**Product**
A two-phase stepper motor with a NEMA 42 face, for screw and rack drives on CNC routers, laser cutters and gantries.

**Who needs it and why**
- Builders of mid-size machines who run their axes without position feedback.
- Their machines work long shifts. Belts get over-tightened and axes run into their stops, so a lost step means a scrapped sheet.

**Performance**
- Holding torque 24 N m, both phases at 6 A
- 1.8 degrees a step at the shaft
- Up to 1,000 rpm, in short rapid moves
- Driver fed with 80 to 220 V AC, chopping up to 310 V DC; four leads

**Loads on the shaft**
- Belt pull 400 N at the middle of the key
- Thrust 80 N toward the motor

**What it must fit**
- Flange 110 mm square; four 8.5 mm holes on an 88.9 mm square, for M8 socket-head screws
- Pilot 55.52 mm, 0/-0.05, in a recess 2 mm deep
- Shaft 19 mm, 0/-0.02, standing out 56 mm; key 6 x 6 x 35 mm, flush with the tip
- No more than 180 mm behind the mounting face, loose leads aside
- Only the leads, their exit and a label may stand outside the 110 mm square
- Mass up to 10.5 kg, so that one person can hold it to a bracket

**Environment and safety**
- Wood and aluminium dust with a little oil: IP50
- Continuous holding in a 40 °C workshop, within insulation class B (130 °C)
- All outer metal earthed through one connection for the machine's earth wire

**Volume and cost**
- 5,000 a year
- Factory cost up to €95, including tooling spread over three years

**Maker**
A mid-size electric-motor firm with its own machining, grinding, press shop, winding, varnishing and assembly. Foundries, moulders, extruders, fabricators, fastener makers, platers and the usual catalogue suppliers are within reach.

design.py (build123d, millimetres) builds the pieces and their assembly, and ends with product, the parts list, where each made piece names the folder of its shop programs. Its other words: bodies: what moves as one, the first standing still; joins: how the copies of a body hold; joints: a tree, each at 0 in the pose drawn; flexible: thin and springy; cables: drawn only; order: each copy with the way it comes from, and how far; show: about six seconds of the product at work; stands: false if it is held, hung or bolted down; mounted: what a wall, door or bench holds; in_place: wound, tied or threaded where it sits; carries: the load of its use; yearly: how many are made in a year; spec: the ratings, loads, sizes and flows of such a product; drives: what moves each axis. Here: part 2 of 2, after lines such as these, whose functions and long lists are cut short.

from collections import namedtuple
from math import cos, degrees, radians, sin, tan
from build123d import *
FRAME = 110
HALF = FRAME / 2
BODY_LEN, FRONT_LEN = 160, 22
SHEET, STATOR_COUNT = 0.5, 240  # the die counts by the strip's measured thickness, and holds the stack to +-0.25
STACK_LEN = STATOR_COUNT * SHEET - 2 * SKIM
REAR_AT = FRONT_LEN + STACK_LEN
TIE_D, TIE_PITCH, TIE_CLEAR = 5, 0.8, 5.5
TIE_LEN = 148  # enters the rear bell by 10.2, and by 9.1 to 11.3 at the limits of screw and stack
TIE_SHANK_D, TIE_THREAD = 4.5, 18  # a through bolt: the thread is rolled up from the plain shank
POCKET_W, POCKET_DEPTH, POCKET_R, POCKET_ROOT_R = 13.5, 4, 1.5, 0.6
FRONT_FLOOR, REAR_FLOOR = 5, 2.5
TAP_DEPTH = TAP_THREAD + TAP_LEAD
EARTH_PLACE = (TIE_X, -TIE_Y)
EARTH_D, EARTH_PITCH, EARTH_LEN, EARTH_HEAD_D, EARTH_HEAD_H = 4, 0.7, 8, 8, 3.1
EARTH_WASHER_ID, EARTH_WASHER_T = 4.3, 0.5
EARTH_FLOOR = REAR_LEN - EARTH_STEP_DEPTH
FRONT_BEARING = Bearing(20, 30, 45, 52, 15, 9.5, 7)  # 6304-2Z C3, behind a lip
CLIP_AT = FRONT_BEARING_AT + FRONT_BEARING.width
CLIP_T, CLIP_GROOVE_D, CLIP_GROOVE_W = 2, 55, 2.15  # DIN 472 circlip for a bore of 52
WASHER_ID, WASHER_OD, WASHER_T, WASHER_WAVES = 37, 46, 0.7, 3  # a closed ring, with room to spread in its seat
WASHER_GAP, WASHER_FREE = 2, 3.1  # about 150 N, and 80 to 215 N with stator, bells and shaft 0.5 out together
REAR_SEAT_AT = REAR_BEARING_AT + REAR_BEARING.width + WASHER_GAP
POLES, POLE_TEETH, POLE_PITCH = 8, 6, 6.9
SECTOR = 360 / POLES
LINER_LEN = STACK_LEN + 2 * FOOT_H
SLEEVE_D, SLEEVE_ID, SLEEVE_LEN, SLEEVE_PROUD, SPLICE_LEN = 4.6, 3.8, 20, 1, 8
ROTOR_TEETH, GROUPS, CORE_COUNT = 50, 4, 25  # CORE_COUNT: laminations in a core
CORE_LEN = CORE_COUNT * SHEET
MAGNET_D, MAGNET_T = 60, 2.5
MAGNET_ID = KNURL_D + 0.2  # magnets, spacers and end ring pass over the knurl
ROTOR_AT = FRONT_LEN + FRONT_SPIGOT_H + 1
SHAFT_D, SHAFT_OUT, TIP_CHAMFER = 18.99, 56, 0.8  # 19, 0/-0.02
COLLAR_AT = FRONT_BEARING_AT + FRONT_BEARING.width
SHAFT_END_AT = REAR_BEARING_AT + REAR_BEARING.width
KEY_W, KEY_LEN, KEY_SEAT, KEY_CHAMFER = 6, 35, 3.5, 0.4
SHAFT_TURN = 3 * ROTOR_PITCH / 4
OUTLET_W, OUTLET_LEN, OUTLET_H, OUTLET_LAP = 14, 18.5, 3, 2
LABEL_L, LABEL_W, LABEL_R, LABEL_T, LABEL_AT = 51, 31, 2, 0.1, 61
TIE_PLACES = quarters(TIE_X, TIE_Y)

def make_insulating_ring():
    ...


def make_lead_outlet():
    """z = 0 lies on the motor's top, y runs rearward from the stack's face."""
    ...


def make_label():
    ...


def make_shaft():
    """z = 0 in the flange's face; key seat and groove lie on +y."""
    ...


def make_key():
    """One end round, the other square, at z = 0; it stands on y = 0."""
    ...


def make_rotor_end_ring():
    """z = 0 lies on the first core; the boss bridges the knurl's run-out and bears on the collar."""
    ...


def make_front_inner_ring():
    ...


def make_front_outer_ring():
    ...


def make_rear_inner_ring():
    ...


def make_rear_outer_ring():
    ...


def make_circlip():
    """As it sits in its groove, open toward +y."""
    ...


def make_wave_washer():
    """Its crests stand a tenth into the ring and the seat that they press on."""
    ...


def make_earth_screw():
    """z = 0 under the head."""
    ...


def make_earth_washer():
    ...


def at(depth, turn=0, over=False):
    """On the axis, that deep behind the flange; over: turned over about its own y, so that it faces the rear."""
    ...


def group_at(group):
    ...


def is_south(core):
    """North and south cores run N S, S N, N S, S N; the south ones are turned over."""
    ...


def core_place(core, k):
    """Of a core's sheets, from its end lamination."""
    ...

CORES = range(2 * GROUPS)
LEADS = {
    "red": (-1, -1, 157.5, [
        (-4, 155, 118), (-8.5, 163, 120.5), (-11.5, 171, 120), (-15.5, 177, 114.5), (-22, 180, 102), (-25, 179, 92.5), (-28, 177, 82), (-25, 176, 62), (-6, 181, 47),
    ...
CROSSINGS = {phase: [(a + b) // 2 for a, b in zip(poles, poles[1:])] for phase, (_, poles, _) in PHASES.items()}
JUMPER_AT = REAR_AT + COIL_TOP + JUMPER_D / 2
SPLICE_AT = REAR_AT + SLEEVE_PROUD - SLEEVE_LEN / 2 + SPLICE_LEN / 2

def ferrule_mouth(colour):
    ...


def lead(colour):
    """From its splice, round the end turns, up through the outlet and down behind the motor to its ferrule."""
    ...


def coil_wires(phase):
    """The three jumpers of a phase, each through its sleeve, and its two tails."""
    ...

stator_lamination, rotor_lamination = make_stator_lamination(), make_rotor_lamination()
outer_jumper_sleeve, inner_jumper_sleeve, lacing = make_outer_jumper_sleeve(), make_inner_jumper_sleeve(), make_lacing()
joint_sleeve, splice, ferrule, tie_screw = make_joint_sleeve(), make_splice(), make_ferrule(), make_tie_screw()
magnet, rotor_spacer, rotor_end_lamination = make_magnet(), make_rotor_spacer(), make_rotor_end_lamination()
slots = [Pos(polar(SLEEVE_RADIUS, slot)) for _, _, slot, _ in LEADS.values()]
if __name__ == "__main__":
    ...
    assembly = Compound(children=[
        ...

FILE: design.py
        *[at(JUMPER_AT, pole) * inner_jumper_sleeve for pole in CROSSINGS["B"]],  # Inner jumper sleeve
        *[at(REAR_AT + SLEEVE_PROUD) * slot * joint_sleeve for slot in slots],  # Joint sleeve
        *[at(SPLICE_AT) * slot * splice for slot in slots],  # Splice
        *[at(REAR_AT, pole + 180, over=True) * lacing for pole in CROSSINGS["A"] + CROSSINGS["B"]],  # Lacing
        at(BODY_LEN - REAR_FLOOR) * make_insulating_ring(),  # Insulating ring-1
        Pos(0, REAR_AT, FRAME) * make_lead_outlet(),  # Lead outlet-1
        Location(Plane((-HALF, LABEL_AT, HALF), x_dir=(0, 1, 0), z_dir=(-1, 0, 0))) * make_label(),  # Label-1
        *[Location(ferrule_mouth(colour), (0, -90, 0)) * ferrule for colour in LEADS],  # Ferrule
        *[at(POCKET_DEPTH) * Pos(place) * tie_screw for place in TIE_PLACES],  # Tie screw
        at(REAR_AT + EARTH_FLOOR + EARTH_WASHER_T) * Pos(EARTH_PLACE) * make_earth_washer(),  # Earth washer-1
        at(REAR_AT + EARTH_FLOOR + EARTH_WASHER_T) * Pos(EARTH_PLACE) * Rot(Y=180) * make_earth_screw(),  # Earth screw-1
        at(COLLAR_AT) * make_front_outer_ring(),  # Front bearing outer ring-1
        at(CLIP_AT + CLIP_T) * make_circlip(),  # Circlip-1
        at(SHAFT_END_AT) * make_rear_outer_ring(),  # Rear bearing outer ring-1
        at(REAR_SEAT_AT) * make_wave_washer(),  # Wave washer-1
        at(0, SHAFT_TURN) * make_shaft(),  # Shaft-1
        at(-SHAFT_OUT, SHAFT_TURN) * Pos(Y=SHAFT_D / 2 - KEY_SEAT) * make_key(),  # Key-1
        *[core_place(core, 0) * rotor_end_lamination for core in CORES],  # Rotor end lamination
        *[core_place(core, k) * rotor_lamination for core in CORES for k in range(1, CORE_COUNT)],  # Rotor lamination
        *[at(group_at(k) + CORE_LEN + MAGNET_T) * magnet for k in range(GROUPS)],  # Magnet
        *[at(group_at(k)) * rotor_spacer for k in range(1, GROUPS)],  # Rotor spacer
        at(ROTOR_AT) * make_rotor_end_ring(),  # Rotor end ring-1
        at(COLLAR_AT) * make_front_inner_ring(),  # Front bearing inner ring-1
        at(SHAFT_END_AT) * make_rear_inner_ring(),  # Rear bearing inner ring-1
    ])


def copies(piece, count):
    return [f"{piece}-{k + 1}" for k in range(count)]


def core_sheets(core):
    return [f"Rotor end lamination-{core + 1}", *(f"Rotor lamination-{core * (CORE_COUNT - 1) + k}" for k in range(1, CORE_COUNT))]


def stacked(sheets, way):
    """The steps by which the die presses each sheet on the one before."""
    return [{"put": sheets[:1]}, *({"put": [sheet], "from": way, "travel": 2} for sheet in sheets[1:])]


STACK = ["Stator front lamination-1", *copies("Stator lamination", STATOR_COUNT - 2), "Stator rear lamination-1"]
CORE_SHEETS = [sheet for core in CORES for sheet in core_sheets(core)]
# The ring in front of each core, from the collar rearward
ROTOR_RINGS = ["Rotor end ring-1", *(f"Magnet-{core // 2 + 1}" if core % 2 else f"Rotor spacer-{core // 2}" for core in CORES[1:])]
LINERS, WEDGES, COILS = copies("Slot liner", POLES), copies("Slot wedge", POLES), copies("Coil", POLES)
SLEEVES, SPLICES = copies("Joint sleeve", len(LEADS)), copies("Splice", len(LEADS))
JUMPERS = copies("Outer jumper sleeve", len(CROSSINGS["A"])) + copies("Inner jumper sleeve", len(CROSSINGS["B"]))
LACINGS = copies("Lacing", len(JUMPERS))
FRONT, REAR, UP = [0, -1, 0], [0, 1, 0], [0, 0, 1]
UNDER_LABEL = STACK[round((LABEL_AT - FRONT_LEN) / SHEET)]

product = {
    "name": "NEMA 42 hybrid stepper motor, 24 N m",
    "yearly": 5000,
    "pieces": {
        "Front bell": {"folder": "front_bell", "material": "aluminium A380", "finish": "aluminium"},
        "Rear bell": {"folder": "rear_bell", "material": "aluminium A380", "finish": "aluminium", "threads": [
            *({"male": False, "d": TIE_D, "pitch": TIE_PITCH, "from": [x, y, 0], "to": [x, y, -TAP_DEPTH]} for x, y in TIE_PLACES),
            {"male": False, "d": EARTH_D, "pitch": EARTH_PITCH, "from": [*EARTH_PLACE, 0], "to": [*EARTH_PLACE, -EARTH_FLOOR]}]},
        # One die makes all five laminations. Only the outside of the finished stack is painted, and the stack and the rotor
        # are each honed or ground as one; all are listed sheet by sheet
        "Stator front lamination": {"folder": "stator_front_lamination", "material": "electrical steel M400-50A", "finish": "black paint"},
        "Stator rear lamination": {"folder": "stator_rear_lamination", "material": "electrical steel M400-50A", "finish": "black paint"},
        "Stator lamination": {"folder": "stator_lamination", "material": "electrical steel M400-50A", "finish": "black paint"},
        "Slot liner": {"folder": "slot_liner", "material": "PET", "finish": "white plastic"},
        "Slot wedge": {"folder": "slot_wedge", "material": "PET", "finish": "white plastic"},
        "End form": {"folder": "end_form", "material": "PA6-GF30 V0", "finish": "white plastic"},
        "Insulating ring": {"folder": "insulating_ring", "material": "PET", "finish": "white plastic"},
        "Lead outlet": {"folder": "lead_outlet", "material": "rubber NBR", "finish": "black rubber"},
        "Label": {"folder": "label", "material": "PET", "finish": "white plastic"},
        "Shaft": {"folder": "shaft", "material": "stainless steel 303", "finish": "stainless steel"},
        "Rotor lamination": {"folder": "rotor_lamination", "material": "electrical steel M400-50A", "finish": "steel"},
        "Rotor end lamination": {"folder": "rotor_end_lamination", "material": "electrical steel M400-50A", "finish": "steel"},
        "Rotor spacer": {"folder": "rotor_spacer", "material": "aluminium 5052-H32", "finish": "aluminium"},
        "Rotor end ring": {"folder": "rotor_end_ring", "material": "aluminium 6061-T6", "finish": "aluminium"},
        "Tie screw": {"folder": "tie_screw", "material": "bolt steel 23MnB4", "finish": "blackened steel", "threads": [
            {"male": True, "d": TIE_D, "pitch": TIE_PITCH, "from": [0, 0, TIE_THREAD - TIE_LEN], "to": [0, 0, -TIE_LEN]}]},
        "Earth screw": {"bought": f"ISO7045 M{EARTH_D}x{EARTH_LEN}"},
        "Earth washer": {"bought": f"serrated lock washer DIN 6798 A {EARTH_WASHER_ID}", "material": "spring steel", "finish": "zinc steel", "grams": 0.2},
        "Coil": {"bought": "enamelled copper winding wire 2 x 0.85 mm, grade 2, class 180, 36 turns, 6 A", "material": "copper", "finish": "copper", "grams": 110},
        "Joint sleeve": {"bought": "glass-fibre sleeving 3.8 x 20, class F", "material": "glass fibre", "finish": "white plastic", "grams": 0.2},
        "Outer jumper sleeve": {"bought": "glass-fibre sleeving 2 x 50, class F, 2.5 kV", "material": "glass fibre", "finish": "white plastic", "grams": 0.15, "flexible": True},
        "Inner jumper sleeve": {"bought": "glass-fibre sleeving 2 x 46, class F, 2.5 kV", "material": "glass fibre", "finish": "white plastic", "grams": 0.15, "flexible": True},
        "Splice": {"bought": "tinned copper parallel splice terminal 2.5 mm2", "material": "copper", "finish": "tin", "grams": 0.6},
        "Lacing": {"bought": "polyester lacing tape 2 x 0.3", "material": "fabric", "finish": "white plastic", "grams": 0.05},
        "Ferrule": {"bought": "wire end ferrule terminal DIN 46228 0.75 mm2 x 8", "material": "copper", "finish": "tin", "grams": 0.2},
        "Magnet": {"bought": f"NdFeB ring magnet N35SH {MAGNET_D} x {MAGNET_ID:g} x {MAGNET_T}, oriented axially, supplied unmagnetised", "material": "NdFeB", "finish": "nickel", "grams": 43},
        "Key": {"bought": "parallel key DIN 6885 AB 6x6x35", "material": "steel C45", "finish": "steel", "grams": 9.5},
        "Circlip": {"bought": f"internal circlip DIN 472 {FRONT_BEARING.outside} x {CLIP_T}", "material": "spring steel", "finish": "blackened steel", "grams": 9, "flexible": True},
        "Wave washer": {"bought": f"bearing preload wave spring washer {WASHER_OD} x {WASHER_ID} x {WASHER_T}, {WASHER_WAVES} waves, free height {WASHER_FREE}", "material": "spring steel", "finish": "blackened steel", "grams": 3.2, "flexible": True},
        # C3: the press fit and the warm stainless shaft widen the inner rings
        "Front bearing inner ring": {"bought": "deep-groove ball bearing 6304-2Z C3, 20 x 52 x 15", "material": "bearing steel 100Cr6", "finish": "steel", "grams": 42},
        "Front bearing outer ring": {"bought": "deep-groove ball bearing 6304-2Z C3, 20 x 52 x 15", "material": "bearing steel 100Cr6", "finish": "steel", "grams": 103},
        "Rear bearing inner ring": {"bought": "deep-groove ball bearing 6204-2Z C3, 20 x 47 x 14", "material": "bearing steel 100Cr6", "finish": "steel", "grams": 32},
        "Rear bearing outer ring": {"bought": "deep-groove ball bearing 6204-2Z C3, 20 x 47 x 14", "material": "bearing steel 100Cr6", "finish": "steel", "grams": 74},
    },
    "bodies": {
        "frame": ["Front bell-1"],
        "rotor": ["Shaft-1", "Key-1", *CORE_SHEETS, *ROTOR_RINGS, "Front bearing inner ring-1", "Rear bearing inner ring-1"],
    },
    "joins": [
        *[[a, b, "glue"] for a, b in zip(STACK, STACK[1:])],
        *[[coil, form, "tie"] for coil in COILS for form in ("End form-1", "End form-2")],
        *[[sleeve, LINERS[int(slot % 360 // SECTOR)], "glue"] for sleeve, (_, _, slot, _) in zip(SLEEVES, LEADS.values())],
        *[[splice, sleeve, "glue"] for splice, sleeve in zip(SPLICES, SLEEVES)],
        *[[wedge, coil, "glue"] for wedge, coil in zip(WEDGES, COILS)],
        *[[lacing, "End form-2", "linked"] for lacing in LACINGS],
        *[[jumper, COILS[int(pole % 360 // SECTOR)], "glue"] for jumper, pole in zip(JUMPERS, CROSSINGS["A"] + CROSSINGS["B"])],
        ["Insulating ring-1", "Rear bell-1", "glue"], ["Label-1", UNDER_LABEL, "glue"],
        # The sheets of a core lock on their dimples. Each core is pressed on the knurl with about 10 kN; knurl and tab carry the torque.
        # End ring, magnets and spacers lie dry between the cores, and are bonded in their bores only.
        *[[a, b, "press"] for core in CORES for a, b in zip(core_sheets(core), core_sheets(core)[1:])],
        *[[sheet, "Shaft-1", "press"] for sheet in CORE_SHEETS],
        *[[piece, "Shaft-1", "glue"] for piece in ROTOR_RINGS],
        ["Front bearing inner ring-1", "Shaft-1", "press"], ["Rear bearing inner ring-1", "Shaft-1", "press"], ["Key-1", "Shaft-1", "press"],
        # Retaining compound keeps the front bearing's outer ring from creeping round; the lip and the circlip take the thrust
        ["Front bearing outer ring-1", "Front bell-1", "glue"],
        # Thread locker; each screw is tightened to 3.5 N m, 4 kN
        *[[screw, "Rear bell-1", "glue"] for screw in copies("Tie screw", len(TIE_PLACES))],
    ],
    "joints": [{"name": "shaft", "type": "hinge", "on": "frame", "moves": "rotor", "at": [0, 0, HALF], "axis": FRONT}],
    # Direct drive: 50 teeth and two phases give 200 steps a turn; 216 ampere-turns a pole hold 24 N m. It runs to 1000 rpm.
    "drives": [{"joint": "shaft", "by": ["Coil-1", "Magnet-1"], "rated": 24, "peak": 24, "speed": 6000}],
    # Supply: a two-phase microstepping driver in the machine's cabinet, fed with 80 to 220 V AC, chops up to 310 V DC to 6 A a phase.
    # Phase A, 0.64 ohm, leads of 0.75 mm2: red (A+), Splice-1, Coil-4, -6, -8 and -2, Splice-2, green (A-).
    # Phase B, 0.64 ohm, leads of 0.75 mm2: yellow (B+), Splice-3, Coil-7, -5, -3 and -1, Splice-4, blue (B-).
    # The leads are cross-linked polyolefin wire for 600 V and 150 C.
    # The fuse and the current limit are the driver's, and the machine's stop button cuts its supply. The machine's earth wire goes under Earth screw-1.
    # Earth runs on from the rear bell's turned face into the stack's ground end, from sheet to sheet through the dimples' bare flanks,
    # and from the other ground end into the front bell's turned face; the tie screws press these faces together with 16 kN.
    # There is no brake, encoder, sensor or fan.
    "cables": [*map(lead, LEADS), *coil_wires("A"), *coil_wires("B")],
    "order": [
        {"group": "stator", "steps": [
            *stacked(STACK, REAR),
            # The ends of the bare stack and its bore's lead-in are now ground, on a mandrel in the bore
            {"put": LINERS, "from": REAR, "travel": LINER_LEN + 5},
            {"put": ["End form-1"], "from": FRONT, "travel": 10},
            {"put": ["End form-2"], "from": REAR, "travel": 10},
            {"put": COILS, "in_place": "wound"},
            {"put": WEDGES, "from": FRONT, "travel": STACK_LEN + 20},
            {"put": JUMPERS, "in_place": "threaded"},
            {"put": SLEEVES, "from": REAR, "travel": 35},
            {"put": SPLICES, "from": REAR, "travel": 30},
            {"put": LACINGS, "in_place": "tied"},
            # The outlet is threaded on the leads, and hangs on them until the rear bell traps it
            {"put": ["Lead outlet-1"], "from": UP, "travel": 15},
        ]},  # then surge-tested, varnished with its ground rims masked, and baked; its bore is honed last
        *[{"group": f"core {core + 1}", "steps": stacked(core_sheets(core), FRONT if is_south(core) else REAR)} for core in CORES],
        {"group": "front end", "steps": [
            {"put": ["Front bell-1"]},
            {"put": ["Front bearing inner ring-1", "Front bearing outer ring-1"], "from": REAR, "travel": 25},
            {"put": ["Circlip-1"], "from": REAR, "travel": 10},
        ]},
        {"group": "rotor", "steps": [
            {"put": ["Shaft-1"]},
            *[{"put": [piece], "from": REAR, "travel": SHAFT_END_AT} for core in CORES for piece in (ROTOR_RINGS[core], f"@core {core + 1}")],
            # The rotor is now ground, washed and sealed against rust, and only then magnetised, group by group, in opposite senses
            {"put": ["Rear bearing inner ring-1", "Rear bearing outer ring-1"], "from": REAR, "travel": 20},
            {"put": ["@front end"], "from": FRONT, "travel": 85},  # pressed by its inner ring, through the opening in the pilot
        ]},
        {"group": "motor", "steps": [
            {"put": ["@stator"]},
            # Between centres, against the magnets' pull: the rear centre reaches through the stator, which is still open at both ends
            {"put": ["@rotor"], "from": FRONT, "travel": 150},
        ]},
        {"put": ["Rear bell-1"]},
        {"put": ["Insulating ring-1"], "from": FRONT, "travel": 20},
        {"put": ["Wave washer-1"], "from": FRONT, "travel": 20},
        {"put": ["@motor"], "from": FRONT, "travel": 25},
        {"put": copies("Tie screw", 4), "from": FRONT, "travel": TIE_LEN + 10},
        {"put": ["Earth washer-1"], "from": REAR, "travel": 10},
        {"put": ["Earth screw-1"], "from": REAR, "travel": EARTH_LEN + 10},
        {"put": ["Key-1"], "from": [-sin(radians(SHAFT_TURN)), 0, cos(radians(SHAFT_TURN))], "travel": 10},
        {"put": ["Label-1"], "from": [-1, 0, 0], "travel": 5},
        {"put": copies("Ferrule", len(LEADS)), "from": [-1, 0, 0], "travel": 10},
    ],
    "show": [
        {"move": {"shaft": 90}, "seconds": 0.7}, {"move": {"shaft": 180}, "seconds": 0.7}, {"move": {"shaft": 270}, "seconds": 0.7},
        {"move": {"shaft": 1080}, "seconds": 2, "steady": True}, {"move": {"shaft": 0}, "seconds": 2.4},
    ],
    "stands": False,
    "mounted": ["Front bell-1"],
    "carries": [{"on": ["Shaft-1"], "newtons": 400}],
    "spec": {
        # The volts are those of the driver's supply; the watts are the copper's loss with both phases at 6 A
        "grams": 9500, "size": [FRAME, None, FRAME + OUTLET_H], "ip": 50, "volts": 220, "watts": 46, "mates": [["Front bell-1", "NEMA 42"]],
        "loads": [
            {"joint": "shaft", "newton_metres": 24},
            {"on": "Shaft-1", "newtons": 400, "way": [0, 0, -1], "at": [0, KEY_LEN / 2 - SHAFT_OUT, HALF]},
            {"on": "Shaft-1", "newtons": 80, "way": REAR, "at": [0, -SHAFT_OUT, HALF]}],
    },
}
